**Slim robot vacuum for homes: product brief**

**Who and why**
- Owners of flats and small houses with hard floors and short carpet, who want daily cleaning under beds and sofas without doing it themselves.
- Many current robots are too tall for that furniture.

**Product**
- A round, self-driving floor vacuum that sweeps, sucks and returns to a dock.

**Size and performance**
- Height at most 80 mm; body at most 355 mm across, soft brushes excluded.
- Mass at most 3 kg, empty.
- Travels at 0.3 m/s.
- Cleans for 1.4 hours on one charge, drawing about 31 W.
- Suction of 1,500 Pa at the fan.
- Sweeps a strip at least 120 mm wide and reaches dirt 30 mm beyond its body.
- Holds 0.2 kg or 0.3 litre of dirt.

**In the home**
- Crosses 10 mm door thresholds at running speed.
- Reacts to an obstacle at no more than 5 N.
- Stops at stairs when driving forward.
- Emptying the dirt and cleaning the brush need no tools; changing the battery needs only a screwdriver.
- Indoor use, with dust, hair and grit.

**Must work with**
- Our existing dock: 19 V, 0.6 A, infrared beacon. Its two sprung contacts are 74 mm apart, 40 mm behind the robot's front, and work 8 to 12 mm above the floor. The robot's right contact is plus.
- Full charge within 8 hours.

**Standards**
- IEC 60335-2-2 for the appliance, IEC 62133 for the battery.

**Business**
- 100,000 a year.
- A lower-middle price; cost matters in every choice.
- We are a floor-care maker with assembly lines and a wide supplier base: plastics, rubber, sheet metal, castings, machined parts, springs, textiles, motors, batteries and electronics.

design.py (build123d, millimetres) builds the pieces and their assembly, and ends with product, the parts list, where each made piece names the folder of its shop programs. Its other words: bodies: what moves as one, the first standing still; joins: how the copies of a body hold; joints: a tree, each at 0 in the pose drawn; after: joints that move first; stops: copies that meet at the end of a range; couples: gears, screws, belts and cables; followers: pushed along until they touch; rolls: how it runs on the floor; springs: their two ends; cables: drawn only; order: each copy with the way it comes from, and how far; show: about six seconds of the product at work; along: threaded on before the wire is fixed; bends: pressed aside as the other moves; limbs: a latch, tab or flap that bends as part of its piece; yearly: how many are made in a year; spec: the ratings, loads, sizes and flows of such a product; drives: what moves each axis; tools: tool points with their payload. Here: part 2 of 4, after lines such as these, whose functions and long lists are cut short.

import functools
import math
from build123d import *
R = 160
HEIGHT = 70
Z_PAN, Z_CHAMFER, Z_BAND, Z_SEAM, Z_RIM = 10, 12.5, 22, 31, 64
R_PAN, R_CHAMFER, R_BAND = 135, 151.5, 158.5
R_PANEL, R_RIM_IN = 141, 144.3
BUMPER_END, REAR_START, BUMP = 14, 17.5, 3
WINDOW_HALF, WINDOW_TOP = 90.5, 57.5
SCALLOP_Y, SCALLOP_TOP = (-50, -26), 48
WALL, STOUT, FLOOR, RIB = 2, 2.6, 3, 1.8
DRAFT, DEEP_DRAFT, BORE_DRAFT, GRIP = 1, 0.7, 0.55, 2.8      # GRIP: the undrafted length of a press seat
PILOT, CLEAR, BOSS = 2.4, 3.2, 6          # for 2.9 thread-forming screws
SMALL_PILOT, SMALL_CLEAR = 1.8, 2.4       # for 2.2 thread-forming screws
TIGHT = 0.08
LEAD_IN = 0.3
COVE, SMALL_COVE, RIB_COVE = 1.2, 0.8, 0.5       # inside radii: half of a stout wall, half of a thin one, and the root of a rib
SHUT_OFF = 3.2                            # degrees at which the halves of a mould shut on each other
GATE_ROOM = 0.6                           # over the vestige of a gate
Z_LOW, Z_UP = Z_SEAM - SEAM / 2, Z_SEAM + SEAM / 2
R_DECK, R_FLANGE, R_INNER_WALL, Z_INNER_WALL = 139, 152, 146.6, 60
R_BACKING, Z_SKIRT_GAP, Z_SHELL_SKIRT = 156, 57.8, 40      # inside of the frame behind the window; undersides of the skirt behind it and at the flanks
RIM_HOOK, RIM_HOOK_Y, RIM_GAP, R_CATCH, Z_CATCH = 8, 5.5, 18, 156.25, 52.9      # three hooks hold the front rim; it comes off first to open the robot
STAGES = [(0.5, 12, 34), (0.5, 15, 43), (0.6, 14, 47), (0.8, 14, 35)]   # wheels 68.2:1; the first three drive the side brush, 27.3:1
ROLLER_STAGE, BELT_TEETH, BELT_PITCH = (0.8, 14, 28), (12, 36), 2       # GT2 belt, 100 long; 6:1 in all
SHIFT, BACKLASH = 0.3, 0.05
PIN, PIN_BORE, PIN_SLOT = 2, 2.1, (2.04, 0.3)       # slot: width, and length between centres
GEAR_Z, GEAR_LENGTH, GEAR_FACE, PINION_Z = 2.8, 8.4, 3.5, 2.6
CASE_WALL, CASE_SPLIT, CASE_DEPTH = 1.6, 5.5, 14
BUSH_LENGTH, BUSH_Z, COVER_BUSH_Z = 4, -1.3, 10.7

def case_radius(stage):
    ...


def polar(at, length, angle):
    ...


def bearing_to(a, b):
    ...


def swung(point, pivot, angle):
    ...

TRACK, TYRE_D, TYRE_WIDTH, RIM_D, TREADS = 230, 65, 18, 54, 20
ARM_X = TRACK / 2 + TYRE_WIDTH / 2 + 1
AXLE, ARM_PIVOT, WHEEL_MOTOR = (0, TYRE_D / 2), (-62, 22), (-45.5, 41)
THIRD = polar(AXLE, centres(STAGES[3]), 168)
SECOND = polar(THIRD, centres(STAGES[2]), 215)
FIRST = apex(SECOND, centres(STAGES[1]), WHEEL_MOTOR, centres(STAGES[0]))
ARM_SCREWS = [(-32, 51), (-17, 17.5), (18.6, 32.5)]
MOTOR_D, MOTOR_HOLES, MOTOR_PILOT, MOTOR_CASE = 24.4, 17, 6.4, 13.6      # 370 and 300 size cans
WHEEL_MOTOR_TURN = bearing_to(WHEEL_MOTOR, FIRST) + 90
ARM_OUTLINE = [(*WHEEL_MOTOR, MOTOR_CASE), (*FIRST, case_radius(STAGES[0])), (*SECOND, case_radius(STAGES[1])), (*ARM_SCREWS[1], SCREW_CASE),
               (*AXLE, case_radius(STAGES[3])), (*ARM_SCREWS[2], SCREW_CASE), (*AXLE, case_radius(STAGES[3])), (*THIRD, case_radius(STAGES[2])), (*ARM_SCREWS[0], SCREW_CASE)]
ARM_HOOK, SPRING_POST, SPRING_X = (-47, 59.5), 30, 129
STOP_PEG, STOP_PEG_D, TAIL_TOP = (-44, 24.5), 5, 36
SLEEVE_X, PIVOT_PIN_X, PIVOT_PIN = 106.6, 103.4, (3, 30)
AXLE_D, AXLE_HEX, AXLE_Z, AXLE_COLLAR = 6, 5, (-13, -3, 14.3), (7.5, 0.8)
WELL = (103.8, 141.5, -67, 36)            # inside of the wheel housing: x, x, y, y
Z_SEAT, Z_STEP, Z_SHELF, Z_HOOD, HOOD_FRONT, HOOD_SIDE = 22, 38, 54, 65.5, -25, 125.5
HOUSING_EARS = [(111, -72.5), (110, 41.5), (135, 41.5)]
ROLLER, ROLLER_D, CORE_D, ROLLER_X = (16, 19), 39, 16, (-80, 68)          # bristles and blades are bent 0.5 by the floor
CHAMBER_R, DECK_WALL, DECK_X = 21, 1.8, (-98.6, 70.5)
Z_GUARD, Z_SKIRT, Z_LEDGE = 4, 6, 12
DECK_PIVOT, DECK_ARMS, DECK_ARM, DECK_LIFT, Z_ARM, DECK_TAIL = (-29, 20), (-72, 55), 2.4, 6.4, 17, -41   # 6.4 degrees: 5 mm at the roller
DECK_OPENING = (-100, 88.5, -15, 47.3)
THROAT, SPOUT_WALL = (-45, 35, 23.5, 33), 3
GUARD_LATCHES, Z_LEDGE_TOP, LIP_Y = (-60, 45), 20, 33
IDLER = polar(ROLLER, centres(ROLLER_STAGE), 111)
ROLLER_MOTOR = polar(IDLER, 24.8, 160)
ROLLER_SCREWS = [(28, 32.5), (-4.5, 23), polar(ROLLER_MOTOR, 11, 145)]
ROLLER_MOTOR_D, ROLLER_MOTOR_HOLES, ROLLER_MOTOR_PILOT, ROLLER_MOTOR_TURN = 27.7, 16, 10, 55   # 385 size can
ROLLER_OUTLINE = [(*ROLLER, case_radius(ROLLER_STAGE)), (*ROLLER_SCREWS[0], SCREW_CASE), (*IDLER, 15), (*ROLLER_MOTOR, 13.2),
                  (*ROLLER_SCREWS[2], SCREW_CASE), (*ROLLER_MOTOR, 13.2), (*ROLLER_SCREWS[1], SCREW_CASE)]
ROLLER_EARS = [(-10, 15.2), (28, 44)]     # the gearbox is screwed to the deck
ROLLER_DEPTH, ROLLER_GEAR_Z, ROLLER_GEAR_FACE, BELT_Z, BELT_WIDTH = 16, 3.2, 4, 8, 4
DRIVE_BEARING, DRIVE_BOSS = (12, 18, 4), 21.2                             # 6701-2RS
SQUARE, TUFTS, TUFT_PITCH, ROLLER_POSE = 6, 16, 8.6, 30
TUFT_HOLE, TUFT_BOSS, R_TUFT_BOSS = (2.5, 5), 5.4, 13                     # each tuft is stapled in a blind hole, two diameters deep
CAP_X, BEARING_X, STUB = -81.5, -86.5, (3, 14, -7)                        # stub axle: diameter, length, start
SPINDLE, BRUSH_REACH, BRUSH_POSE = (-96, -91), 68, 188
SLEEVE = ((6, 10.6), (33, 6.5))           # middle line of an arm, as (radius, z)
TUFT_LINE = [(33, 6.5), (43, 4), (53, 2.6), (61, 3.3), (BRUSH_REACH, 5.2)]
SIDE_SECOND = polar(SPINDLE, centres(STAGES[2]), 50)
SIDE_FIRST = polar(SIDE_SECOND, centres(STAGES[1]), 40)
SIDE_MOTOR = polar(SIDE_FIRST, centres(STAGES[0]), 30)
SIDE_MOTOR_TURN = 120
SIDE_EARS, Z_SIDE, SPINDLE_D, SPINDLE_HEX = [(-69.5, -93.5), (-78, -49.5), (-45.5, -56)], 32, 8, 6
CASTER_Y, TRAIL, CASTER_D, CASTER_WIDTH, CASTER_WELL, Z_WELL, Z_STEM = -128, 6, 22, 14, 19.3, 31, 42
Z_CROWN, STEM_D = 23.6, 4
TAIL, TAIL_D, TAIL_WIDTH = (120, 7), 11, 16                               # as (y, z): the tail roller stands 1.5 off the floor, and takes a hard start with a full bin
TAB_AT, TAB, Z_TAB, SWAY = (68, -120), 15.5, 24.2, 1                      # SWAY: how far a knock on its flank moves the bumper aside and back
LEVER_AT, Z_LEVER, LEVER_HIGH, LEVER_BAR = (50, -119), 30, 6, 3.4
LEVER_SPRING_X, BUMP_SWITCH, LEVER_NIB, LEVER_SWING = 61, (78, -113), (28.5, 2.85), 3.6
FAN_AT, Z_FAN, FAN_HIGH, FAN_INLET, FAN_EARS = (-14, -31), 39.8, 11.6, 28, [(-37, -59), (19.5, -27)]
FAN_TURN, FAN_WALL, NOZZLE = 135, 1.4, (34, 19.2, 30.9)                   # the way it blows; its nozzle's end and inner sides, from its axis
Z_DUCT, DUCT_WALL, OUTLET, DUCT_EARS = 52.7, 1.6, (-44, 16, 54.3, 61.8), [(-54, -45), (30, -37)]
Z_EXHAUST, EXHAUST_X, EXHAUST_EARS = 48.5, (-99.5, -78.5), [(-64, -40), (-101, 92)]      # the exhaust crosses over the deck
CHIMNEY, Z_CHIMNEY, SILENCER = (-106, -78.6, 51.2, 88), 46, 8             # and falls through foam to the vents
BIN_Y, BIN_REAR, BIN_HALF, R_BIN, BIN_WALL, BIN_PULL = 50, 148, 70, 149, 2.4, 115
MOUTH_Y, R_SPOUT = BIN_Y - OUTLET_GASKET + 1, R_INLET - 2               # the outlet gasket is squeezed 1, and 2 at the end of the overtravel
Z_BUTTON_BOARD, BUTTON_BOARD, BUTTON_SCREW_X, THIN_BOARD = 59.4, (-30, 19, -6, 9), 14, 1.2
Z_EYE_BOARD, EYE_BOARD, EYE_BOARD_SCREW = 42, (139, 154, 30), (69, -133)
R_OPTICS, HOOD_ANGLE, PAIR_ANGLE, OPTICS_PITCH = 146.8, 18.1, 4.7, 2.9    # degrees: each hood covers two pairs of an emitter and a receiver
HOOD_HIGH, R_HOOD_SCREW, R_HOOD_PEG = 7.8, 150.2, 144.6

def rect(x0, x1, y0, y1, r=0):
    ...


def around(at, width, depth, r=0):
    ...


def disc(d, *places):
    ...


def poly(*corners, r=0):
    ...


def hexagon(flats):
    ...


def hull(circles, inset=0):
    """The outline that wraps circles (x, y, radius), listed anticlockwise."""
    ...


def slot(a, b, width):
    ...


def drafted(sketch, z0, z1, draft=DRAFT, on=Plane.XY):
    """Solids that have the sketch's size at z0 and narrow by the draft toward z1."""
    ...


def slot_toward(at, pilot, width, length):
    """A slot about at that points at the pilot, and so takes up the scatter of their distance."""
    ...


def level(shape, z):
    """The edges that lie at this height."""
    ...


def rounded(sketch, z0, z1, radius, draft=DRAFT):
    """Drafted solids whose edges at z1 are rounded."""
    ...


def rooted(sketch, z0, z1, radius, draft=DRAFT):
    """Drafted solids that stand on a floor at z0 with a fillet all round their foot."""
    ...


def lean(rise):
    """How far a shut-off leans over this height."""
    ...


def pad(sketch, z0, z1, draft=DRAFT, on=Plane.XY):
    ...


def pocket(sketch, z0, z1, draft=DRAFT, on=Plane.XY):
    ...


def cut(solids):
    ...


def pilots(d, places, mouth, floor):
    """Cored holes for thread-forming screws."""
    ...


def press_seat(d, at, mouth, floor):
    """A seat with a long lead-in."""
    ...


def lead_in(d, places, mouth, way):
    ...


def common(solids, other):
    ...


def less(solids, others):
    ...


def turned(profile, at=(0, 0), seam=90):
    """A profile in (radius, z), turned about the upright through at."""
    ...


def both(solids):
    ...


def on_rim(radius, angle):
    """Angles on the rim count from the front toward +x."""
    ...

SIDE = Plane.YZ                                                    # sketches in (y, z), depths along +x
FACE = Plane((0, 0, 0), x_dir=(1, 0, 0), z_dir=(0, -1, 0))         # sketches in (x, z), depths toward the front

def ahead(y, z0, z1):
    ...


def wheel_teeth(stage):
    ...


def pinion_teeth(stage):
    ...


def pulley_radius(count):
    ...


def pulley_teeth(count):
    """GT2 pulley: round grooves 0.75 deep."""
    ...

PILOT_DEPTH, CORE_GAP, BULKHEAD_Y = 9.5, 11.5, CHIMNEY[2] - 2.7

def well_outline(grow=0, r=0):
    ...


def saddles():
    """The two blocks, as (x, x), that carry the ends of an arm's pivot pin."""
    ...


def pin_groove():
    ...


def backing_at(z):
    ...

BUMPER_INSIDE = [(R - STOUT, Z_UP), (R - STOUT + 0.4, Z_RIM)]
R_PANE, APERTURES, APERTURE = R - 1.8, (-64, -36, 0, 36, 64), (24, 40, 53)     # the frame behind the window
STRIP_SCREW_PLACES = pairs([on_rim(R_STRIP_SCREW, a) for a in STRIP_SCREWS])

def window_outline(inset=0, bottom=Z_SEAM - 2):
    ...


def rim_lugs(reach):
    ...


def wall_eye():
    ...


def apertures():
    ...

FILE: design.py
def catch_webs():
    """The width of each flank's catch: its sides lean, as the steel that forms its underside does."""
    return [s for side in (1, -1) for s in drafted(around((side * (R + 7), RIM_HOOK_Y), 28.6, RIM_HOOK + 3.4), Z_UP, Z_RIM, SHUT_OFF)]


def make_bumper():
    skin = lambda depth: turned([(R - depth, 20), (R + 5, 20), (R + 5, HEIGHT), (R - depth, HEIGHT)])
    with BuildPart() as bumper:
        add(turned([BUMPER_INSIDE[0], (R, Z_UP), (R, Z_RIM), BUMPER_INSIDE[1]]))
        add(drafted(rect(-2 * R, 2 * R, -2 * R, BUMPER_END), 20, HEIGHT, 0), mode=Mode.INTERSECT)
        backing = turned([backing_at(Z_UP), (R - 1, Z_UP), (R - 1, WINDOW_TOP + 2.5), backing_at(WINDOW_TOP + 2.5)])
        add(common(drafted(rect(-WINDOW_HALF - 3, WINDOW_HALF + 3, -R - 5, -100), Z_SEAM, Z_RIM, DEEP_DRAFT), backing))
        cut(common(drafted(window_outline(), 110, R + 5, 0, FACE), skin(R - R_PANE)) + apertures())
        # the line that runs on from the window's top edge on the left flank
        cut(common(drafted(rect(-R, BUMPER_END + 1, WINDOW_TOP - 0.7, WINDOW_TOP), WINDOW_HALF + 1, R + 5, 0, SIDE), skin(0.5)))
        # right flank: scallop, channel and the wall sensor's eye
        with BuildSketch(mode=Mode.PRIVATE) as scallop:
            add(rect(*SCALLOP_Y, Z_SEAM - 2, SCALLOP_TOP))
            fillet(scallop.vertices().group_by(Axis.Y)[-1].sort_by(Axis.X)[0], 11)
        channel = rect(SCALLOP_Y[1] + 2, SCALLOP_Y[1] + 6.5, 38, Z_RIM + 1)
        cut(common(drafted(scallop.sketch, -140, -R - 5, 0, SIDE) + drafted(channel, -140, -R - 5, 0, SIDE), skin(0.7)))
        cut(wall_eye())
        # catches for the rim's side hooks; its front hook catches in the middle aperture
        catch = [(157.35, Z_UP), (158.5, Z_UP), (158.5, Z_CATCH + 4.2), (157.75, Z_CATCH + 4.2), (R_CATCH, Z_CATCH + 1.3), (R_CATCH, Z_CATCH), (157.15, Z_CATCH)]
        add(common(catch_webs(), turned(catch)))
        # ribs behind the ends of the rim's tongue carry a knock on the rim into the bumper; their feet reach under the shell's skirt, and hold its ends down
        y, foot = RIM_HOOK_Y - RIM_GAP / 2, Z_SHELL_SKIRT - 0.3
        rib = turned([(R_FLANGE - 4.5, Z_UP), (158.5, Z_UP), (158.5, Z_RIM - 0.3), (156.1, Z_RIM - 0.3), (155.6, foot), (R_FLANGE - 4.3, foot)])
        add(both(common(drafted(rect(R_PANEL, R + 5, y - 0.2, y + 2.2), Z_SEAM, Z_RIM, DEEP_DRAFT), rib)))
        # lugs for the strip's screws
        add(common([s for lug in rim_lugs(6) for s in drafted(lug, Z_UP, Z_UP + WALL)], drafted(disc(2 * R - 2.8), 20, HEIGHT, 0)[0]))
        pocket(disc(SMALL_CLEAR, *STRIP_SCREW_PLACES), Z_SEAM, Z_SEAM + 3, 0)
    return bumper.part


def make_window():
    """Dark polycarbonate that passes infrared."""
    with BuildPart() as window:
        add(turned([(R_PANE, 20), (R, 20), (R, HEIGHT), (R_PANE, HEIGHT)]))
        add(drafted(window_outline(0.4, Z_UP), 110, R + 5, 0, FACE), mode=Mode.INTERSECT)
    return window.part


def window_gate_relief():
    """In the strip's top edge, behind its outer face"""
    return drafted(rect(-6, 6, 0.6 - R, -R_BAND + WALL + 1), Z_LOW, Z_UP - GATE_ROOM - 0.1, 5)


def make_bumper_strip():
    middle = turned([(0, Z_BAND), (R_BAND - 1, Z_BAND), (R - 1, Z_LOW), (157.2, Z_LOW), (157.2, HEIGHT), (0, HEIGHT)])
    x, y = TAB_AT
    with BuildPart() as strip:
        add(turned([(R_BAND - WALL, Z_BAND), (R_BAND, Z_BAND), (R, Z_LOW), (R - STOUT, Z_LOW)]))
        add(ahead(BUMPER_END, Z_BAND - 1, Z_SEAM + 1), mode=Mode.INTERSECT)
        # slotted tabs with the sensor board's posts, and the screw bosses
        tab = drafted(slot((x, y - 0.3), (x, -R), TAB), Z_BAND, Z_TAB) + drafted(disc(BOSS + 0.6, EYE_BOARD_SCREW), Z_BAND + 1, Z_EYE_BOARD)
        add(common(both(tab) + [s for lug in rim_lugs(4.8) for s in drafted(lug, Z_BAND, Z_UP)], middle))
        r, near, far = BOSS / 2 + 0.15, y - 0.15, y - BUMP - 0.15
        guide = hull([(x, near, r), (x - SWAY, near - SWAY, r), (x - SWAY, far, r), (x + SWAY, far, r), (x + SWAY, near - SWAY, r)])     # it centres the bumper at rest, and frees it once it moves
        cut(both(drafted(guide, Z_BAND, Z_TAB, 0) + pilots(PILOT, [EYE_BOARD_SCREW], Z_EYE_BOARD, Z_EYE_BOARD - PILOT_DEPTH)
                 + drafted(disc(3.2, EYE_BOARD_SCREW), Z_BAND, Z_EYE_BOARD - CORE_GAP))
            + pilots(SMALL_PILOT, STRIP_SCREW_PLACES, Z_UP, Z_BAND + 1.6))
        cut(window_gate_relief())
    return strip.part


NOSE_D = 6
LEVER_LENGTH = math.sqrt((BUMPER_INSIDE[0][0] + 0.02 - NOSE_D / 2) ** 2 - LEVER_AT[1] ** 2) - LEVER_AT[0]


def make_lever():
    """Bumper lever about its pivot; its nib works the middle of the switch's leaf; turned over, it serves the other side"""
    half = LEVER_HIGH / 2
    outline = disc(10) + rect(0, LEVER_LENGTH, -LEVER_BAR / 2, LEVER_BAR / 2) + disc(NOSE_D, (LEVER_LENGTH, 0)) + slot((LEVER_NIB[0], 0), LEVER_NIB, 2)
    with BuildPart() as lever:
        pad(outline, -half, half, 0)
        pad(around((LEVER_SPRING_X - LEVER_AT[0], LEVER_BAR / 2 + 1), 3.6, 4, 0.8), -0.8, 0.8, 0)
        pocket(disc(BOSS + 0.3) + disc(2.4, (LEVER_LENGTH, 0)), -half, half, 0)
    return lever.part


def make_sensor_hood():
    """Black tunnels up to the window, which keep the pane's echo from the receivers. It stands on the sensor board, about the robot's axis"""
    ring = lambda inner, outer, a, b: (disc(2 * outer) - disc(2 * inner)) & poly((0, 0), on_rim(2 * R, a), on_rim(2 * R, b))
    back, front, half, screw = R_OPTICS - 4.2, R_PANE - 0.1, OPTICS_PITCH + 0.24, (0, -R_HOOD_SCREW)
    with BuildPart() as hood:
        pad(ring(back + 0.2, R_BACKING - 1.5, -PAIR_ANGLE, PAIR_ANGLE), HOOD_HIGH, HOOD_HIGH - 1.4)
        for middle in (-PAIR_ANGLE, PAIR_ANGLE):
            pad(ring(back, front, middle - half, middle + half), HOOD_HIGH, 0)
            for way in (1, -1):
                tunnel = ring(back + 1.3, R, *sorted((middle + way * 0.22, middle + way * (OPTICS_PITCH - 0.22))))
                cut(rounded(tunnel.face().fillet_2d(SMALL_COVE, tunnel.vertices()), 0, HOOD_HIGH - 1.4, SMALL_COVE - 0.2))
        pad(disc(4.8, screw) + disc(3.2, (0, -R_HOOD_PEG)), HOOD_HIGH - 1, 0)
        pad(disc(PIN, (0, -R_HOOD_PEG)), 0, -THIN_BOARD, 3)
        cut(pilots(SMALL_PILOT, [screw], 0, HOOD_HIGH))
    return hood.part


# ================================================================ gearboxes: the motor lies behind z = 0
def motor_holes(at, turn, spacing):
    return [polar(at, spacing / 2, turn + k) for k in (0, 180)]


def case_features(outline, pins, screws, motor, holes, pilot, hole_d):
    """The half that carries the motor: tray, rebate for the cover's lip, pin seats, screw bosses."""
    pad(hull(outline), CASE_SPLIT, 0)
    pocket(hull(outline, WALL), CASE_SPLIT, CASE_WALL)
    pocket(hull(outline, 0.98), CASE_SPLIT, CASE_SPLIT - 1.2)
    pad(disc(4.6, *pins), 1, GEAR_Z - 0.1)
    if screws:
        pad(disc(6.2, *screws), 1, CASE_SPLIT - 1.2)
        pad(disc(4.5, *screws), 1, CASE_SPLIT + 1)
        cut(pilots(SMALL_PILOT, screws, CASE_SPLIT + 1, 1))
    pocket(disc(PIN - 0.02, *pins), GEAR_Z, 1, 0)
    lead_in(PIN, pins, GEAR_Z - 0.1, -1)
    pocket(disc(pilot + 0.1, motor) + disc(hole_d, *holes), -1, CASE_WALL + 0.1, 0)


def cover_features(outline, pins, screws, depth, thrust, slotted=()):
    """The other half: tray with a lip, pin seats, sunk screw seats. The slotted pins end in slots that point at the first of the pressed ones."""
    add(rounded(hull(outline), CASE_SPLIT, depth, CASE_WALL))
    pad(hull(outline, 1.08), CASE_SPLIT, CASE_SPLIT - 1.1, 0)
    cut(rounded(hull(outline, WALL), CASE_SPLIT - 1.1, depth - CASE_WALL, SMALL_COVE))
    pad(disc(4.6, *pins, *slotted), depth - 1, thrust)
    pocket(disc(PIN - 0.02, *pins), thrust, depth - 0.9, 0)
    lead_in(PIN, pins, thrust, 1)
    for at in slotted:
        width, length = PIN_SLOT
        pocket(slot_toward(at, pins[0], width, length), thrust, depth - 0.9, 0)
        pocket(slot_toward(at, pins[0], width + 2 * LEAD_IN, length), thrust, thrust + LEAD_IN + 0.05, 45)
    if screws:
        pad(disc(7.4, *screws), depth - 1, CASE_SPLIT + 1)
        pocket(disc(4.7, *screws), depth, CASE_SPLIT + 2.6)
        pocket(disc(SMALL_CLEAR, *screws), depth, CASE_SPLIT, 0)


def bush_seat(at, outside, mouth, way, hole):
    """A boss for a pressed bush that goes in at mouth and stops on a shoulder."""
    end = mouth + way * BUSH_LENGTH
    pad(disc(outside + 3.2, at), CASE_WALL / 2 if mouth < CASE_SPLIT else end - 2, mouth + way * 0.1)
    pad(disc(outside + 3.2, at), CASE_WALL / 2 if mouth < CASE_SPLIT else end - 2, end + way)
    cut(press_seat(outside - TIGHT, at, mouth, end))
    if hole:
        pocket(disc(hole + 0.2, at), end, end + 2 * way, 5)


ARM_PINS, SLEEVE_WAIST = [FIRST, SECOND, THIRD], (CASE_SPLIT + SLEEVE_X - ARM_X) / 2
WHEEL_MOTOR_SCREWS = motor_holes(WHEEL_MOTOR, WHEEL_MOTOR_TURN, MOTOR_HOLES)


@functools.cache
def make_left_arm():
    with BuildPart() as arm:
        pad(hull([(*ARM_PIVOT, 3.5), (*FIRST, 9)]), CASE_SPLIT, 2)
        pad(hull([(*ARM_HOOK, 3.2), (WHEEL_MOTOR[0], 46, 7)]), CASE_SPLIT, 2.5)
        pad(rect(16, 27, TAIL_TOP - 6, TAIL_TOP, 1), CASE_SPLIT, 2)
        pad(disc(6.9, ARM_PIVOT), CASE_SPLIT, SLEEVE_X - ARM_X, 0.6)
        pad(disc(STOP_PEG_D + 0.05, STOP_PEG), 1, -5, 0.6)
        case_features(ARM_OUTLINE, ARM_PINS, ARM_SCREWS, WHEEL_MOTOR, WHEEL_MOTOR_SCREWS, MOTOR_PILOT, CLEAR)
        bush_seat(AXLE, 9, BUSH_Z + BUSH_LENGTH, -1, AXLE_D + 0.8)
        for end in (CASE_SPLIT, SLEEVE_X - ARM_X):
            pocket(disc(PIVOT_PIN[0] + 0.38, ARM_PIVOT), end, SLEEVE_WAIST, BORE_DRAFT)
        pocket(disc(2.8, ARM_HOOK), CASE_SPLIT, 0, 0)
    return arm.part


@functools.cache
def make_left_arm_cover():
    with BuildPart() as cover:
        cover_features(ARM_OUTLINE, [THIRD], ARM_SCREWS, CASE_DEPTH, GEAR_Z + GEAR_LENGTH + 0.1, slotted=[FIRST, SECOND])
        bush_seat(AXLE, 9, COVER_BUSH_Z, 1, 0)
    return cover.part


def other_hand(part):
    with BuildPart() as mirrored:
        add(part)
        mirror(about=Plane.YZ, mode=Mode.REPLACE)
    return mirrored.part


def make_right_arm():
    return other_hand(make_left_arm())


def make_right_arm_cover():
    return other_hand(make_left_arm_cover())


def web_recess(stage, inside, z0, z1):
    """Thins a wheel between hub and rim."""
    rim = stage[0] * (stage[2] / 2 - 1.25 - SHIFT) - 1.5
    slope = 0.3 * abs(z1 - z0)
    return [turned([(inside, z0), (rim, z0), (rim - slope, z1), (inside + slope, z1)])]


def make_compound_gear(k):
    """The wheel of stage k and the pinion of the next."""
    with BuildPart() as gear:
        add(drafted(wheel_teeth(STAGES[k]), 0, GEAR_FACE, 0) + drafted(pinion_teeth(STAGES[k + 1]), GEAR_FACE, GEAR_LENGTH, 0))
        cut(web_recess(STAGES[k], 2.6, 0, 1.5) + drafted(disc(PIN_BORE), 0, GEAR_LENGTH, 0))
        lead_in(PIN_BORE, [], 0, 1)
        lead_in(PIN_BORE, [], GEAR_LENGTH, -1)
    return gear.part


def make_first_gear():
    return make_compound_gear(0)


def make_second_gear():
    return make_compound_gear(1)


def make_third_gear():
    return make_compound_gear(2)


def make_axle_gear():
    top = GEAR_Z + GEAR_LENGTH
    with BuildPart() as gear:
        pad(wheel_teeth(STAGES[3]), top - 4.5, top, 0)
        pad(disc(9.2), top - 4, GEAR_Z + AXLE_COLLAR[1])
        cut(turned([(0, COVER_BUSH_Z - 0.1), (4.8, COVER_BUSH_Z - 0.1), (5.2, top - 2.2), (10.4, top - 2.2), (11, top), (0, top)]))
        pocket(disc(AXLE_D - TIGHT), 0, top, 0)
        lead_in(AXLE_D - TIGHT, [], GEAR_Z + AXLE_COLLAR[1], 1)
    return gear.part


MOTOR_SHAFT, PINION_FACE, PINION_BORE, PINION_VENT = 6.4, 4.6, 2, 1.6
PINION_SEAT = MOTOR_SHAFT - PINION_Z


def make_motor_pinion():
    """The step in its bore sits on the end of the motor's shaft."""
    with BuildPart() as pinion:
        pad(pinion_teeth(STAGES[0]), 0, PINION_FACE, 0)
        pocket(disc(PINION_VENT), 0, PINION_FACE, 0)
        pocket(disc(PINION_BORE), 0, PINION_SEAT, 0)
        lead_in(PINION_BORE, [], 0, 1)
    return pinion.part


AXLE_TAP, AXLE_DRILL, AXLE_KNURL = 7.5, 9.5, (GEAR_Z + AXLE_COLLAR[1], COVER_BUSH_Z - 0.5)


def make_axle():
    """Hexagon for the wheel, journals for 6 mm bushes, a knurl under the gear and a collar for it to stop on; tapped M3."""
    end, shoulder, tail = AXLE_Z
    with BuildPart() as axle:
        pad(disc(AXLE_D - 0.04), shoulder, tail, 0)
        chamfer(axle.edges().group_by(Axis.Z)[-1], 0.4)
        pad(disc(AXLE_D), *AXLE_KNURL, 0)
        pad(disc(AXLE_COLLAR[0]), GEAR_Z, AXLE_KNURL[0], 0)
        pad(hexagon(AXLE_HEX), end, shoulder, 0)
        cut(turned([(0, end), (1.5, end), (1.5, end + AXLE_TAP), (1.25, end + AXLE_TAP), (1.25, end + AXLE_DRILL), (0, end + AXLE_DRILL + 0.75)]))
    return axle.part


WHEEL_Z = -1 - TYRE_WIDTH / 2


@functools.cache
def make_wheel_hub():
    end, shoulder, _ = AXLE_Z
    half, r = TYRE_WIDTH / 2, RIM_D / 2
    inner, outer = WHEEL_Z - half, WHEEL_Z + half
    with BuildPart() as hub:
        add(turned([(0, end - WALL), (r - 2, end - WALL), (r - 1.9, inner), (r - 0.15, inner), (r, WHEEL_Z - 1), (r + 1, WHEEL_Z - 1), (r + 1, WHEEL_Z + 1), (r, WHEEL_Z + 1),
                    (r - 0.15, outer), (r - 1.9, outer), (r - 2.1, end), (8.6, end), (8.4, outer), (7.1, outer), (6.9, end), (4.9, end), (4.7, shoulder), (0, shoulder)]))
        fillet(level(hub, end) + level(hub, end - WALL), SMALL_COVE)
        add([s.moved(Rot(0, 0, 60 * k)) for k in range(6) for s in rooted(rect(7.9, r - 1, -0.8, 0.8), end, WHEEL_Z + 3, RIB_COVE)])
        pocket(hexagon(AXLE_HEX + 0.22), shoulder, end, BORE_DRAFT)
        pocket(disc(AXLE_D + 0.6), shoulder, shoulder - 0.5, 45)
        pocket(disc(CLEAR), end, inner, 0)
    return hub.part


def make_tyre():
    half, r = TYRE_WIDTH / 2, RIM_D / 2
    with BuildPart() as tyre:
        section = [(r, 1), (r - 0.15, half), (TYRE_D / 2 - 1, half), (TYRE_D / 2 - 0.15, half - 1)]
        add(turned([(r + 1, -1), (r + 1, 1), *section, (TYRE_D / 2, 0), *[(x, -z) for x, z in section[::-1]]]).moved(Pos(0, 0, WHEEL_Z)))
        for row, way in enumerate((1, -1)):
            groove = drafted(rect(TYRE_D / 2 - 1.5, TYRE_D / 2 + 2, -1.7, 1.7), WHEEL_Z + way * half, WHEEL_Z + way * 0.4)
            cut([s.moved(Rot(0, 0, (k + 0.25 + row / 2) * 360 / TREADS)) for k in range(TREADS) for s in groove])
    return tyre.part


SHELF_FRONT, CLAMP_END, Z_ARCH = 22, ARM_PIVOT[0] + 2.6, 54.5
ARCH = (CLAMP_END - 0.3, HOOD_FRONT - 0.4)        # front and rear of the motor's arch, at its foot


def housing_cuts():
    """Room for the motor, the spring and the crown of the tyre; the mould's halves shut on their sides, which lean."""
    top = Z_HOOD + 1
    down_to = lambda z, *limits: drafted(rect(*limits), top, z, SHUT_OFF)
    over_clamp = common(down_to(Z_STEP, 90, R, -80, ARCH[0] + lean(top - Z_SEAT + 1)), drafted(rect(WELL[0] - 0.15, R, -85, 0), top, Z_STEP)[0])
    return (over_clamp + down_to(Z_STEP, WELL[0] + 4.2, R, -80, HOOD_FRONT + 1) + down_to(Z_ARCH + 7, 90, R, -80, HOOD_FRONT + 1)
            + down_to(Z_SHELF, HOOD_SIDE - 0.5, R, -80, 50) + down_to(Z_HOOD - WALL - 1, WELL[0] + 0.2, R, -15, 15))


def motor_arch():
    """Room for the motor's swing."""
    return drafted(rect(95, WELL[0] + 3.7, *ARCH), Z_SEAT - 1, Z_ARCH, SHUT_OFF)


@functools.cache
def make_left_housing():
    """Hood over the tyre; its front clamps the pivot pin, and its rear carries the spring's post."""
    x0, x1, y0, y1 = WELL
    within_walls = drafted(well_outline(WALL - 0.6), Z_SEAT, Z_HOOD)[0]
    with BuildPart() as housing:
        pad(well_outline(WALL), Z_SEAT, Z_HOOD)
        cut(rounded(well_outline(r=2), Z_SEAT, Z_HOOD - WALL, SMALL_COVE))
        pad(rect(x0 - 2.8, x0 - 0.3, y0 - 1.8, CLAMP_END + 6), Z_SEAT, Z_ARCH + 7)
        cut(housing_cuts() + motor_arch())
        add(common(drafted(rect(90, R, -80, CLAMP_END), Z_STEP - WALL, Z_STEP) + drafted(rect(HOOD_SIDE + 0.3, R, SHELF_FRONT, 50), Z_SHELF - WALL, Z_SHELF), within_walls))
        fillet(level(housing.edges(Select.NEW), Z_STEP - WALL) + level(housing.edges(Select.NEW), Z_SHELF - WALL), SMALL_COVE)
        add(common([s for a, b in saddles() for s in drafted(rect(a - 0.1, b + 0.1, y0 - 1, CLAMP_END), Z_STEP - 1, Z_SEAT, DEEP_DRAFT)]
                   + drafted(rect(SPRING_X - 1.3, SPRING_X + 1.3, SHELF_FRONT + 1, y1 + 1), Z_SHELF - 1, TAIL_TOP), within_walls))
        cut(pin_groove())
        add([s for x, y in HOUSING_EARS for s in drafted(slot((x, y), (x, y0 - 1.5 if y < 0 else y1 + 1.5), 7.4) - well_outline(0.8), Z_SEAT, Z_SEAT + WALL, 0)])
        pocket(disc(CLEAR, *HOUSING_EARS), Z_SEAT, Z_SEAT + WALL, 0)
        add(turned([(0, Z_SHELF), (2.1, Z_SHELF), (1.9, ARM_HOOK[1] - 0.6), (1.5, ARM_HOOK[1] - 0.6), (1.4, Z_RIM - 1), (0, Z_RIM - 1)], (SPRING_X, SPRING_POST)))
    return housing.part


def make_right_housing():
    return other_hand(make_left_housing())


# ================================================================ caster, about its stem, and tail roller
FORK_IN, FORK_OUT, Z_FORK_TOP = CASTER_WIDTH / 2 + 0.4, 10, Z_WELL - 0.8
CASTER_AXLE, CASTER_PIN, CASTER_BARB = 3, 2.4, 0.7


def fork_gap():
    return drafted(rect(-FORK_IN - 0.25, FORK_IN + 0.25, -30, 30), 4, Z_CROWN, DEEP_DRAFT)


def make_caster_fork():
    """A sprung finger at the front of each leg holds the axle: the roller pulls out with about 15 N, to be cleaned."""
    y, z, r = TRAIL, CASTER_D / 2, CASTER_PIN / 2 + 0.03
    leg = slot((y - 0.8, z), (y, z), 8) + rect(y - 4.8, y + 4, z, Z_CROWN + 1)
    barb = y - r + CASTER_BARB
    seat = disc(2 * r, (y, z)) + poly((y + r, z), (y + r, z - 3), (y + r + 0.8, z - 4.5), (y - 2.6, z - 4.5), (barb, z - 1.5), (barb, z))
    with BuildPart() as fork:
        pad(disc(29), Z_CROWN, Z_CROWN + 2.4)
        pad(disc(8.6), Z_CROWN + 1, Z_FORK_TOP)
        add(both(drafted(leg - seat - slot((y - 1.6, z + 0.2), (y - 1.6, Z_CROWN - 3), 1.2), FORK_IN, FORK_OUT, 0, SIDE)))
        cut(fork_gap())
        pocket(disc(STEM_D - TIGHT), Z_CROWN, Z_FORK_TOP, 0)
    return fork.part


def make_caster_roller():
    half, r = CASTER_WIDTH / 2, CASTER_D / 2
    with BuildPart() as roller:
        with BuildSketch(Plane.XZ):
            with BuildLine():
                ThreePointArc((r - 1.6, -half), (r, 0), (r - 1.6, half))
                side = [(r - 3.2, half), (r - 3.5, 1.1), (3.7, 1.1), (3.5, half), (1.6, half)]
                Polyline((r - 1.6, half), *side, *[(x, -z) for x, z in side[::-1]], (r - 1.6, -half))
            make_face()
        revolve(axis=Axis.Z)
    return roller.part


def caster_axle_profile():
    half = [(CASTER_AXLE / 2, FORK_IN - 0.1), (CASTER_PIN / 2, FORK_IN - 0.1), (CASTER_PIN / 2, FORK_OUT - LEAD_IN), (CASTER_PIN / 2 - LEAD_IN, FORK_OUT), (0, FORK_OUT)]
    return [(r, -z) for r, z in half[::-1]] + half


def make_caster_axle():
    """Its shoulders lie between the fork's legs."""
    with BuildPart() as axle:
        add(turned(caster_axle_profile()))
    return axle.part


STEM_HEAD, STEM_GROOVE, STEM_TOP = (7, 1.3), (3.2, Z_STEM + 0.2, Z_STEM + 0.85), Z_STEM + 2.5


def make_caster_stem():
    """Knurled into the fork; the groove takes a DIN 6799 3.2 clip."""
    r, (groove, g0, g1) = STEM_D / 2, STEM_GROOVE
    with BuildPart() as stem:
        add(turned([(0, Z_CROWN - STEM_HEAD[1]), (STEM_HEAD[0] / 2 - 0.3, Z_CROWN - STEM_HEAD[1]), (STEM_HEAD[0] / 2, Z_CROWN - 1), (STEM_HEAD[0] / 2, Z_CROWN), (r, Z_CROWN),
                    (r, g0), (groove / 2, g0), (groove / 2, g1), (r, g1), (r, STEM_TOP - 0.4), (r - 0.4, STEM_TOP), (0, STEM_TOP)]))
    return stem.part


def make_tail_roller():
    half, r, bore = TAIL_WIDTH / 2, TAIL_D / 2, PIVOT_PIN[0] / 2 + 0.12
    with BuildPart() as roller:
        with BuildSketch(Plane.XZ):
            with BuildLine():
                ThreePointArc((r - 1, -half), (r, 0), (r - 1, half))
                Polyline((r - 1, half), (bore + LEAD_IN, half), (bore, half - LEAD_IN), (bore, LEAD_IN - half), (bore + LEAD_IN, -half), (r - 1, -half))
            make_face()
        revolve(axis=Axis.Z)
    return roller.part


# ================================================================ side brush: its gearbox lies motor up, so y is turned over in it
def flipped(at):
    return at[0], -at[1]


SIDE_OUTLINE = [(*flipped(SPINDLE), case_radius(STAGES[2])), (*flipped(SIDE_SECOND), case_radius(STAGES[1]) + 2.2), (*flipped(SIDE_MOTOR), MOTOR_CASE)]
SIDE_PINS, SIDE_EAR_PLACES = [flipped(SIDE_FIRST), flipped(SIDE_SECOND)], [flipped(at) for at in SIDE_EARS]
SIDE_MOTOR_SCREWS = motor_holes(flipped(SIDE_MOTOR), -SIDE_MOTOR_TURN, MOTOR_HOLES)
SPINDLE_TOP, SPINDLE_END, Z_HUB, SPINDLE_JOURNAL = BUSH_Z + GATE_ROOM + 0.1, 23, (6.6, 15), SPINDLE_D - 0.2
SNAP = (3.05, 19.6, 20.8)                 # notch across the corners of the spindle's hexagon, as (radius, z, z); a ridge in the hub snaps into it


def side_ears(z0, z1):
    middle = flipped(SIDE_FIRST)
    add([s for at in SIDE_EAR_PLACES for s in drafted(slot(at, polar(at, 8, bearing_to(at, middle)), 7), z0, z1)])
    pocket(disc(CLEAR, *SIDE_EAR_PLACES), z0, z1, 0)


def make_side_case():
    with BuildPart() as case:
        side_ears(CASE_SPLIT, CASE_SPLIT - WALL)
        case_features(SIDE_OUTLINE, SIDE_PINS, [], flipped(SIDE_MOTOR), SIDE_MOTOR_SCREWS, MOTOR_PILOT, SMALL_CLEAR)
        bush_seat(flipped(SPINDLE), 11, BUSH_Z + BUSH_LENGTH, -1, 0)
    return case.part


def make_side_cover():
    with BuildPart() as cover:
        side_ears(CASE_SPLIT, CASE_SPLIT + WALL)
        cover_features(SIDE_OUTLINE, SIDE_PINS[1:], [], CASE_DEPTH, GEAR_Z + GEAR_LENGTH + 0.1, slotted=SIDE_PINS[:1])
        bush_seat(flipped(SPINDLE), 11, COVER_BUSH_Z, 1, SPINDLE_D + 0.6)
    return cover.part

def make_spindle_gear():
    """Last wheel of the side brush, in one with its journals and its 6 mm hexagon. Two slides in its mould form the notch, which is ramped toward the end."""
    journal = SPINDLE_JOURNAL
    with BuildPart() as gear:
        pad(disc(journal), SPINDLE_TOP + LEAD_IN, COVER_BUSH_Z + GRIP, 0)
        pad(disc(journal), SPINDLE_TOP + LEAD_IN, SPINDLE_TOP, 40)
        pad(disc(journal), COVER_BUSH_Z + GRIP, Z_SIDE - Z_HUB[1])
        pad(disc(SPINDLE_D + 1.6), GEAR_Z + 1, COVER_BUSH_Z - 0.1)
        r, z0, z1 = SNAP
        envelope = turned([(0, z0 - 4), (4, z0 - 4), (4, z0), (r, z0), (r, z1), (3.6, z1 + 0.95), (3.6, SPINDLE_END - 1), (2.4, SPINDLE_END + 1), (0, SPINDLE_END + 1)])
        add(common(drafted(hexagon(SPINDLE_HEX), Z_SIDE - Z_HUB[1], SPINDLE_END, BORE_DRAFT), envelope))
        pad(wheel_teeth(STAGES[2]), GEAR_Z, GEAR_Z + GEAR_FACE, 0)
        cut(web_recess(STAGES[2], 5.6, GEAR_Z, GEAR_Z + 1.5) + drafted(disc(4), BUSH_Z, SPINDLE_END - 10.5) + drafted(disc(2.4), SPINDLE_END, SPINDLE_END - 9, BORE_DRAFT))
    return gear.part


def make_dust_seal():
    with BuildPart() as seal:
        pad(disc(15) - disc(SPINDLE_JOURNAL), 0, 1.5, 0)
    return seal.part


def along_sleeve(radius):
    (r0, z0), (r1, z1) = SLEEVE
    return Plane((radius, 0, z0 + (z1 - z0) * (radius - r0) / (r1 - r0)), x_dir=(0, 1, 0), z_dir=(r1 - r0, 0, z1 - z0))


TUFT_ROOT, TUFT_D = 21, 3.4


@functools.cache
def make_side_tuft():
    root, mouth = along_sleeve(TUFT_ROOT), along_sleeve(SLEEVE[1][0])
    with BuildPart() as tuft:
        with BuildLine(Plane.XZ) as line:
            Spline(*TUFT_LINE)
        for k, (wide, high) in enumerate(((2, 1.9), (2.3, 2.1), (2.8, 2.4), (3.4, 2.6), (4, 2.8))):
            with BuildSketch(Plane(line.line @ (k / 4), x_dir=(0, 1, 0), z_dir=line.line % (k / 4)) if k else mouth):
                Ellipse(wide, high)
        loft()
        pad(disc(TUFT_D), 0, (mouth.origin - root.origin).length + 0.01, 0, root)
    return tuft.part


def make_brush_hub():
    """It snaps onto the spindle, and pulls off by hand to be cleaned."""
    seat = Z_SIDE - SPINDLE_END
    start, mouth = along_sleeve(SLEEVE[0][0]), along_sleeve(SLEEVE[1][0])
    length = (mouth.origin - start.origin).length
    with BuildPart() as hub:
        add(turned([(3.1, Z_HUB[0]), (8, Z_HUB[0]), (10, 8.4), (10, 10), (9.9, 12.5), (8.3, 12.5), (8.1, 9.4), (5.6, 9.4), (5.4, Z_HUB[1]), (0, Z_HUB[1]), (0, seat - WALL), (3, seat - WALL)]))
        arm = drafted(disc(4.4), 2.6, length - 14, 0, start) + drafted(disc(5.6), length - 15, length, 0.5, start)
        arm = less(arm, drafted(disc(TUFT_D), 0, length, 0, along_sleeve(TUFT_ROOT)))
        add(arm + [s.moved(Rot(0, 0, 180)) for s in arm])
        r, z0, z1 = SNAP
        ridge = drafted(disc(9) - disc(2 * r + 0.1), Z_SIDE - z0 - 0.1, Z_SIDE - z1 + 0.1, 0)
        cut(less(drafted(hexagon(SPINDLE_HEX + 0.05), Z_HUB[1], seat, 0), ridge))
    return hub.part


# ================================================================ brush deck and roller
def chamber(grow, z0):
    """The room round the roller, grown by a wall."""
    r = CHAMBER_R + grow
    slope = math.tan(math.radians(DEEP_DRAFT))
    with BuildSketch() as section:
        with BuildLine():
            arc = CenterArc(ROLLER, r, DEEP_DRAFT, 180 - 2 * DEEP_DRAFT)
            foot = r / math.cos(math.radians(DEEP_DRAFT)) + (ROLLER[1] - z0) * slope
            Polyline(arc @ 1, (ROLLER[0] - foot, z0), (ROLLER[0] + foot, z0), arc @ 0)
        make_face()
    return section.sketch


def throat_outline(grow=0):
    x0, x1, z0, z1 = THROAT
    return rect(x0 - grow, x1 + grow, z0 - grow, z1 + grow, COVE + grow)


def swing(radius):
    """All that lies within this distance of the deck's pivot."""
    return drafted(disc(2 * radius, DECK_PIVOT).rotate(Axis((*DECK_PIVOT, 0), (0, 0, 1)), 180), -R, R, 0, SIDE)[0]


def spout_bore():
    return drafted(throat_outline(), -BIN_Y, -ROLLER[0] - 2, DEEP_DRAFT, FACE)


def ear_pilots():
    return drafted(disc(PILOT, *ROLLER_EARS), DECK_X[1], DECK_X[1] - 8.2, BORE_DRAFT, SIDE)


def deck_arm_outline():
    y, z = DECK_PIVOT
    wall = ROLLER[0] - CHAMBER_R - 1
    return poly((DECK_TAIL, Z_ARM), (DECK_OPENING[2] + 1, Z_ARM), (wall - 2, Z_LEDGE), (wall, Z_LEDGE), (wall + 3, 30), (y + 6, z + 2.5), (y - 1, z + 2.5), (DECK_TAIL, Z_ARM + 3))


def spout_foot():
    """The pad under the spout, as (x, z): its sides lean, as the steel under the spout does."""
    under = THROAT[2] - SPOUT_WALL
    side = [(0.2, under), (0.2 + lean(under - Z_LEDGE), Z_LEDGE), (0.1 + lean(under - Z_LEDGE), Z_SKIRT)]
    return poly(*[(THROAT[0] - SPOUT_WALL - out, z) for out, z in side], *[(THROAT[1] + SPOUT_WALL + out, z) for out, z in side[::-1]])


def make_deck():
    x0, x1 = DECK_X
    y, (t0, t1, sill, roof) = ROLLER[0], THROAT
    reach = CHAMBER_R + DECK_WALL
    with BuildPart() as deck:
        add(common(drafted(chamber(DECK_WALL, Z_LEDGE), x0 - 1, x1, 0, SIDE), drafted(rect(x0, x1 + 5, -30, 60), Z_LEDGE, 50, DEEP_DRAFT)[0]))
        add(common(drafted(rect(x0, x1 + 5, y - reach - 0.08, y + reach + 0.08), Z_LEDGE, Z_SKIRT, DEEP_DRAFT), drafted(rect(x0 - 5, x1, -30, 60), 0, 50, 0)[0]))
        # ledges for the guard's latches
        for x in GUARD_LATCHES:
            pad(around((x, y), 12, 2 * reach + 2.7), Z_LEDGE, Z_LEDGE_TOP, DEEP_DRAFT)
        # bosses for the gearbox's screws
        for (ear, z), foot in zip(ROLLER_EARS, (Z_LEDGE, ROLLER[1] + 15)):
            boss = disc(BOSS, (ear, z)) + rect(ear - BOSS / 2, ear + BOSS / 2, foot, z) + rect(ear, ear + 4.5 * (ear < y) + 0.1, foot, z + 1)
            add(common(drafted(boss, x1 - 11, x1, 0, SIDE), drafted(rect(x1 - 9.5, x1 + 5, ear - BOSS / 2, ear + (5 if ear < y else BOSS / 2)), foot, 50, DEEP_DRAFT)[0]))
        # spout to the bin
        left, right, under = t0 - SPOUT_WALL, t1 + SPOUT_WALL, sill - SPOUT_WALL
        add(common(drafted(rect(left - 0.2, right + 0.2, y + 4, BIN_Y + 2), under, roof + SPOUT_WALL, DEEP_DRAFT), swing(R_SPOUT)))
        fillet(level(deck, roof + SPOUT_WALL).filter_by(Axis.X).sort_by(Axis.Y)[0], COVE)
        add(common(drafted(rect(left - 2, right + 2, y + 14, y + reach + 0.35), under, Z_SKIRT, DEEP_DRAFT), drafted(spout_foot(), -y, -BIN_Y, 0, FACE)[0]))
        fillet(level(deck, under).filter_by(Axis.X).sort_by(Axis.Y)[0], SMALL_COVE)
        # pivot arms with trunnions
        for arm, out in zip(DECK_ARMS, (-1, 1)):
            add(common(drafted(deck_arm_outline(), arm - 2, arm + 2, 0, SIDE), drafted(around((arm, 0), DECK_ARM + 0.2, 120), Z_LEDGE, 40, DEEP_DRAFT)[0]))
            fillet(deck.edges(Select.NEW).filter_by(lambda edge: abs(edge.center().X - arm) > 1), SMALL_COVE)
            pad(disc(5, DECK_PIVOT), arm, arm + out * 5.7, 0, SIDE)
        room, = common(drafted(chamber(0, 0), x0, x1, 0, SIDE), drafted(rect(x0 + DECK_WALL, x1 - DECK_WALL, -30, 60), Z_SKIRT - 1, 50, DEEP_DRAFT)[0])
        cut(room.fillet(SMALL_COVE, [edge for end in (0, -1) for edge in room.faces().sort_by(Axis.X)[end].edges() if edge.center().Z > Z_SKIRT]))
        cut(spout_bore())
        cut(drafted(disc(DRIVE_BOSS + 0.1, ROLLER), x1 - 4, x1, 0, SIDE) + ear_pilots())
    return deck.part


ROLLER_MOTOR_SCREWS = motor_holes(ROLLER_MOTOR, ROLLER_MOTOR_TURN, ROLLER_MOTOR_HOLES)
ROLLER_THRUST, ROLLER_SHAFT = 13.1, 13


def make_roller_case():
    with BuildPart() as case:
        for at, toward in zip(ROLLER_EARS, (ROLLER_SCREWS[1], IDLER)):
            pad(hull([(*at, 3.4), (*polar(at, 7.5, bearing_to(at, toward)), 2.2)]), CASE_SPLIT, 0)
        cut(pilots(CLEAR + 0.1, ROLLER_EARS, CASE_SPLIT, 0))
        case_features(ROLLER_OUTLINE, [IDLER], ROLLER_SCREWS, ROLLER_MOTOR, ROLLER_MOTOR_SCREWS, ROLLER_MOTOR_PILOT, 2.7)
        bush_seat(ROLLER, DRIVE_BEARING[1], BUSH_Z + BUSH_LENGTH, -1, DRIVE_BEARING[1] - 2.2)
    return case.part


def make_roller_cover():
    with BuildPart() as cover:
        cover_features(ROLLER_OUTLINE, [IDLER], ROLLER_SCREWS, ROLLER_DEPTH, ROLLER_THRUST)
        bush_seat(ROLLER, 9, ROLLER_THRUST, 1, 0)
    return cover.part


def square(side):
    return poly(*[polar((0, 0), side / math.sqrt(2), 90 * k) for k in range(4)])


def make_drive_gear():
    """Its hub is pressed into a sealed ball bearing, and has the square socket for the roller."""
    top, hub = ROLLER_GEAR_Z + ROLLER_GEAR_FACE, DRIVE_BEARING[0] + 0.06
    with BuildPart() as gear:
        pad(disc(hub), ROLLER_GEAR_Z, -2, 0)
        chamfer(gear.edges().group_by(Axis.Z)[0], LEAD_IN)
        pad(disc(hub + 1.4), ROLLER_GEAR_Z, BUSH_Z + BUSH_LENGTH, 0)
        pad(wheel_teeth(ROLLER_STAGE), ROLLER_GEAR_Z, top, 0)
        pad(disc(7.2), top, ROLLER_THRUST - 0.1)
        pad(disc(AXLE_D - 0.25), top, ROLLER_THRUST + BUSH_LENGTH - 0.4, 0)
        cut([turned([(4.4, top), (8.3, top), (7.9, top - 2), (4.8, top - 2)])] + drafted(square(SQUARE + 0.3), -2, 3.6) + drafted(disc(2.8), ROLLER_THRUST + BUSH_LENGTH, top - 1.2))
    return gear.part


def make_idler():
    """Belt pulley and pinion in one."""
    top = ROLLER_THRUST - 0.1
    with BuildPart() as idler:
        pad(pinion_teeth(ROLLER_STAGE), GEAR_Z, BELT_Z - 0.3, 0)
        pad(pulley_teeth(BELT_TEETH[1]), BELT_Z - 0.3, top - 0.85, 0)
        pad(disc(2 * pulley_radius(BELT_TEETH[1]) + 2.2), top - 0.85, top, 0)
        cut(turned([(2.7, top), (8.9, top), (8.6, top - 3.3), (3, top - 3.3)]))
        pocket(disc(PIN_BORE), 0, top, 0)
        lead_in(PIN_BORE, [], GEAR_Z, 1)
    return idler.part


def make_motor_pulley():
    """Its blind bore stops on the end of the motor's shaft."""
    face, top = BELT_Z - 1.2, BELT_Z + BELT_WIDTH + 0.6
    with BuildPart() as pulley:
        pad(disc(2 * pulley_radius(BELT_TEETH[0]) + 2.4), face, BELT_Z - 0.2, 0)
        pad(pulley_teeth(BELT_TEETH[0]), BELT_Z - 0.2, top, 0)
        pad(disc(5), top, ROLLER_SHAFT + 0.9, 10)
        pocket(disc(2.28), face, ROLLER_SHAFT, 0)
        lead_in(2.28, [], face, 1)
    return pulley.part


def make_belt():
    wrap = [(*ROLLER_MOTOR, pulley_radius(BELT_TEETH[0])), (*IDLER, pulley_radius(BELT_TEETH[1]))]
    with BuildPart() as belt:
        pad(hull(wrap, -0.63) - hull(wrap), BELT_Z, BELT_Z + BELT_WIDTH, 0)
    return belt.part


ROLLER_MIDDLE, BLADE, CORE_BORE = -7.5, (138, 1.5), 12.8
TUFT_PLACES = [(ROLLER_MIDDLE + (k - (TUFTS - 1) / 2 + (row - 0.5) / 2) * TUFT_PITCH, 90 + 180 * row) for row in (0, 1) for k in range(TUFTS)]
R_TUFT_FLOOR = R_TUFT_BOSS - TUFT_HOLE[1]


def tuft_place(x, angle):
    return Pos(x, 0, 0) * Rot(angle, 0, 0)


def tuft_holes():
    return [s.moved(tuft_place(*place)) for place in TUFT_PLACES for s in drafted(disc(TUFT_HOLE[0]), R_TUFT_BOSS + 1, R_TUFT_FLOOR, 0)]


def make_roller_core():
    """Along x: a tube with hair guards, a square drive end, a channel for each blade and a boss for each tuft."""
    x0, x1 = ROLLER_X
    r = CORE_D / 2
    with BuildPart() as core:
        guard = lambda rim: [(r, 2.2), (rim, 1.8), (rim, 0.2), (r, 0)]
        add(turned([(0, x0), *[(a, x0 + b) for a, b in guard(R_TUFT_BOSS)[::-1]], *[(a, x1 - b) for a, b in guard(12)], (0, x1)], seam=0).moved(SIDE.location))
        pad(square(SQUARE - 0.1), x1, x1 + 5.4, 0, SIDE)
        for way in (1, -1):
            pad(rect(x0 + 1, x1 - 1, -2.2, 2.2), way * (r - 1), way * (r + 3), DRAFT)
            pocket(around((ROLLER_MIDDLE, 0), BLADE[0] + 0.4, BLADE[1] + 0.06), way * (r + 4), way * r, 0)
        add([s.moved(tuft_place(*place)) for place in TUFT_PLACES for s in drafted(disc(TUFT_BOSS), r - 1, R_TUFT_BOSS, 0)])
        pocket(disc(CORE_BORE), x0, x0 + 3, 0, SIDE)
        pocket(disc(CORE_BORE), x0 + 3, x1 - 2.4, 0.55, SIDE)
        pocket(disc(2.8), x1 - 3, x1 + 3.6, DRAFT, SIDE)
        cut(tuft_holes())
    return core.part


def make_roller_tuft():
    with BuildPart() as tuft:
        r = TUFT_HOLE[0] / 2 + 0.025
        add(turned([(0, R_TUFT_FLOOR), (r, R_TUFT_FLOOR), (r, R_TUFT_BOSS + 0.1), (2.6, ROLLER_D / 2), (0, ROLLER_D / 2)]))
    return tuft.part


BLADE_HIGH = (ROLLER_D - CORE_D) / 2 - 0.1


def make_blade():
    with BuildPart() as blade:
        pad(around((0, 0), BLADE[0], BLADE_HIGH, 0.8), 0, BLADE[1], 0)
    return blade.part


PLUG_FLANGE = 1.2


def make_roller_plug():
    """Moulded over the stub axle, it closes the core; z runs into the core."""
    r = CORE_BORE / 2
    with BuildPart() as plug:
        add(turned([(1.5, -2.4), (2.5, -2.4), (2.6, -PLUG_FLANGE), (r + 1.3, -PLUG_FLANGE), (r + 1.25, 0), (r - 0.03, 0), (r - 0.03, 2.6), (r - 0.4, 3), (r - 1.5, 3), (r - 1.6, 0.8), (3.2, 0.8), (3, 6.4), (1.5, 6.4)]))
    return plug.part


CAP_DEPTH = 7.5


def make_bearing_cap():
    """Fills the chamber's section and holds a 623 bearing; z runs away from the roller."""
    outline = lambda inset: chamber(-inset, Z_SKIRT + inset - 0.25).moved(Pos(-ROLLER[0], -ROLLER[1]))
    with BuildPart() as cap:
        pad(outline(0.25), 0, CAP_DEPTH, DEEP_DRAFT)
        pocket(outline(2.05), CAP_DEPTH, DECK_WALL)
        pad(disc(13.8), 1, CAP_DEPTH)
        fillet(level(cap, DECK_WALL), SMALL_COVE)
        cut(press_seat(10 - TIGHT, (0, 0), 0, CAP_X - BEARING_X))
        pocket(disc(7.4), CAP_X - BEARING_X, CAP_DEPTH - 1.2, 5)
    return cap.part


LIP, GUARD_HOOK = (144, 8.3, 1.2), (CHAMBER_R + DECK_WALL + 1.5, Z_LEDGE_TOP + 0.8)
GUARD_TAB = 45.5
GUARD_BARBS = [(-1, [(GUARD_HOOK[0] - 1, Z_LEDGE_TOP + 0.1), (GUARD_HOOK[0], Z_LEDGE_TOP + 0.1)]),          # undersides of the front barbs and of the rear ones
               (1, [(GUARD_HOOK[0] - 1, GUARD_HOOK[1]), (GUARD_HOOK[0], GUARD_HOOK[1] - 0.85)])]


def at_latches(profile, way):
    """A profile in (distance from the roller, z) at both latches, before or behind the roller; its sides lean."""
    y = ROLLER[0]
    section = poly(*[(y + way * a, z) for a, z in profile])
    return [s for x in GUARD_LATCHES for s in common(drafted(section, x - 6, x + 6, 0, SIDE), drafted(around((x, y), 9.8, 80), Z_GUARD, Z_LEDGE_TOP + 5, SHUT_OFF)[0])]


def guard_windows():
    """The room under each barb, down through the plate."""
    arm, catch = GUARD_HOOK
    return [s for way, under in GUARD_BARBS for s in at_latches([(arm - 1 - lean(catch - Z_GUARD), Z_GUARD), *under, (arm + 0.2, Z_GUARD + 1), (arm + 0.2, Z_GUARD)], way)]


def make_guard():
    """The front barbs are square, so a snagged fringe can't strip it. The rear ones are ramped: each lets go at about 15 N on its tab."""
    x0, x1 = DECK_X
    y = ROLLER[0]
    arm, catch = GUARD_HOOK
    with BuildPart() as guard:
        pad(rect(x0, x1 - 0.4, y - arm - 3.2, y + arm + 2.4, 2), Z_SKIRT, Z_GUARD)
        chamfer(guard.edges().group_by(Axis.Z)[0], 0.8)
        for x in GUARD_LATCHES:
            pad(rect(x - 8, x + 8, y + arm - 4, GUARD_TAB, 2), Z_SKIRT, Z_GUARD)
        pad(rect(ROLLER_X[0] + 0.5, ROLLER_X[1] - 3.5, LIP_Y + LIP[2], LIP_Y + LIP[2] + 1.7), Z_GUARD + 1, Z_SKIRT + 2.6, 0)
        # webs wedge the bearing cap against the deck's end wall; a rib at the other end centres the guard
        for way in (1, -1):
            web = rect(x0 + DECK_WALL + 0.15, CAP_X - CAP_DEPTH - 0.1, y + way * 13, y + way * 15)
            pad(web, Z_GUARD + 1, ROLLER[1] + 4, DEEP_DRAFT)
        pad(rect(x1 - DECK_WALL - 1.9, x1 - DECK_WALL - 0.2, y - 18, y + 18), Z_GUARD + 1, Z_SKIRT + 0.8, 5)
        pocket(rect(ROLLER_X[0], ROLLER_X[1] - 3, 0.5, LIP_Y + LIP[2], 0.5), Z_SKIRT + 3, Z_GUARD, 0)
        for way, under in GUARD_BARBS:
            add(at_latches([(arm + 0.2, Z_GUARD + 1), (arm + 2.1, Z_GUARD + 1), (arm + 1.7, catch + 2.6), (arm + 0.2, catch + 2.6), (arm - 1, catch + 0.3), *under], way))
        cut(guard_windows())
    return guard.part


def make_floor_lip():
    with BuildPart() as lip:
        pad(around((0, 0), LIP[0], LIP[1], 0.8), 0, LIP[2], 0)
    return lip.part


# ================================================================ duct, gaskets, bin
def duct_outline(inset, end):
    x0, x1 = OUTLET[0] - DUCT_WALL + inset, OUTLET[1] + DUCT_WALL - inset
    r, (x, y) = 21 - inset, FAN_AT
    with BuildSketch() as outline:
        with BuildLine():
            nose = CenterArc(FAN_AT, r, 168, 204)
            Polyline(nose @ 1, (x1, y + 50), (x1, end), (x0, end), (x0, y + 50), nose @ 0)
        make_face()
    return outline.sketch


def make_duct():
    floor, roof = OUTLET[2:]
    with BuildPart() as duct:
        pad(duct_outline(0, MOUTH_Y + 0.1), Z_DUCT, roof)
        add([s for at in DUCT_EARS for s in drafted(hull([(*at, 4), (*polar(FAN_AT, 12, bearing_to(FAN_AT, at)), 7)]), Z_DUCT, floor + 0.4)])
        cut(rounded(duct_outline(DUCT_WALL, MOUTH_Y + 5), roof, floor, SMALL_COVE))
        pocket(disc(FAN_INLET, FAN_AT) + disc(CLEAR, *DUCT_EARS), Z_DUCT, roof, 0)
    return duct.part


def make_duct_cover():
    roof = OUTLET[3]
    with BuildPart() as cover:
        pad(duct_outline(0.15, MOUTH_Y), roof, roof + DUCT_WALL)
        pad(duct_outline(DUCT_WALL + 0.1, MOUTH_Y - 3) - duct_outline(DUCT_WALL + 1.3, MOUTH_Y), roof, roof - 1.2, 0)
    return cover.part


def on_fan(along, across):
    """A point by its distances from the fan's axis, along and across its nozzle."""
    return swung((FAN_AT[0] + along, FAN_AT[1] + across), FAN_AT, FAN_TURN)


def fan_strip(start, end, half):
    middle = (NOZZLE[1] + NOZZLE[2]) / 2
    return [on_fan(start, middle + half), on_fan(end, middle + half), on_fan(end, middle - half), on_fan(start, middle - half)]


EXHAUST_HALF, EXHAUST_SOCKET, RAMP = (EXHAUST_X[1] - EXHAUST_X[0]) / 2, 3.4, (8, 20)


def exhaust_end(inset):
    """The part that stands in the chimney, as x, x, y, y."""
    return CHIMNEY[0] - 0.1 + inset, EXHAUST_X[1] - inset, CHIMNEY[2] - 0.1 + inset, CHIMNEY[3] + 0.1 - inset


def exhaust_outline(inset, r=0):
    outer, _, _, inner = fan_strip(NOZZLE[0] - EXHAUST_SOCKET + inset, R, EXHAUST_HALF - inset)
    left, right, front, rear = exhaust_end(inset)
    bend = lambda start, x: polar(start, (x - start[0]) / math.cos(math.radians(FAN_TURN)), FAN_TURN)
    x = EXHAUST_X[0] + inset
    return poly(outer, inner, bend(inner, right), (right, rear), (left, rear), (left, front), (x, front), bend(outer, x), r=r)


def exhaust_ramp(inset):
    """All that lies over the ramp from the nozzle up to the duct's floor."""
    start, low, high = NOZZLE[0] - inset / 3, Z_FAN + FAN_WALL - DUCT_WALL + inset, Z_EXHAUST + inset
    section = Plane((*FAN_AT, 0), x_dir=(*polar((0, 0), 1, FAN_TURN), 0), z_dir=(*polar((0, 0), 1, FAN_TURN - 90), 0))
    return drafted(poly((0, low), (start + RAMP[0], low), (start + RAMP[1], high), (start + RAMP[1], HEIGHT), (0, HEIGHT)), 0, -50, 0, section)[0]


def nozzle_notch():
    """The notch that the nozzle blows through; its sides lean."""
    (end, inner, outer), sill, top = NOZZLE, Z_FAN + FAN_WALL, Z_FAN + FAN_HIGH + 1
    grow = lean(top - sill)
    return drafted(poly(*fan_strip(end - grow, end + 4, (outer - inner) / 2 + grow + 0.05)), top, sill, SHUT_OFF)


def exhaust_hollows():
    """The rise behind the nozzle, its notch, and the fall into the chimney."""
    end = NOZZLE[0]
    rise = common(drafted(poly(*fan_strip(end + DUCT_WALL, end + 30, EXHAUST_HALF - DUCT_WALL)), OUTLET[3], Z_FAN), exhaust_ramp(DUCT_WALL))
    return rise + nozzle_notch() + drafted(rect(*exhaust_end(DUCT_WALL), COVE), OUTLET[3], Z_CHIMNEY - 4)


def nozzle_room():
    (end, inner, outer), low, top = NOZZLE, Z_EXHAUST - 1, Z_FAN + FAN_HIGH + 0.15
    room = drafted(poly(*fan_strip(end - 8, end + 1, (outer - inner) / 2 + FAN_WALL + 0.35 + lean(top - low))), low, top, SHUT_OFF)
    return common(room, drafted(poly(*fan_strip(0, end + 0.1, 2 * EXHAUST_HALF)), Z_FAN, HEIGHT, 0)[0])


def make_exhaust_duct():
    """Drops over the fan's nozzle, rises over the deck, and ends in the chimney."""
    end, roof = NOZZLE[0], OUTLET[3]
    with BuildPart() as duct:
        pad(exhaust_outline(0), Z_EXHAUST, roof)
        add(common(drafted(poly(*fan_strip(end + 0.1, end + 30, EXHAUST_HALF)), Z_EXHAUST, Z_FAN - 1), exhaust_ramp(0)))
        pad(rect(*exhaust_end(0), COVE + DUCT_WALL), Z_EXHAUST, Z_CHIMNEY - 4)
        for at, root in zip(EXHAUST_EARS, (on_fan(end + 6, NOZZLE[2] + 1), (EXHAUST_EARS[1][0], CHIMNEY[3] - 3))):
            pad(hull([(*at, 3.8), (*root, 4.5)]), Z_EXHAUST, Z_EXHAUST + WALL)
        cut(rounded(exhaust_outline(DUCT_WALL, COVE), roof, Z_EXHAUST + DUCT_WALL, SMALL_COVE))
        cut(exhaust_hollows() + nozzle_room())
        pocket(disc(CLEAR, *EXHAUST_EARS), Z_EXHAUST, Z_EXHAUST + WALL, 0)
    return duct.part
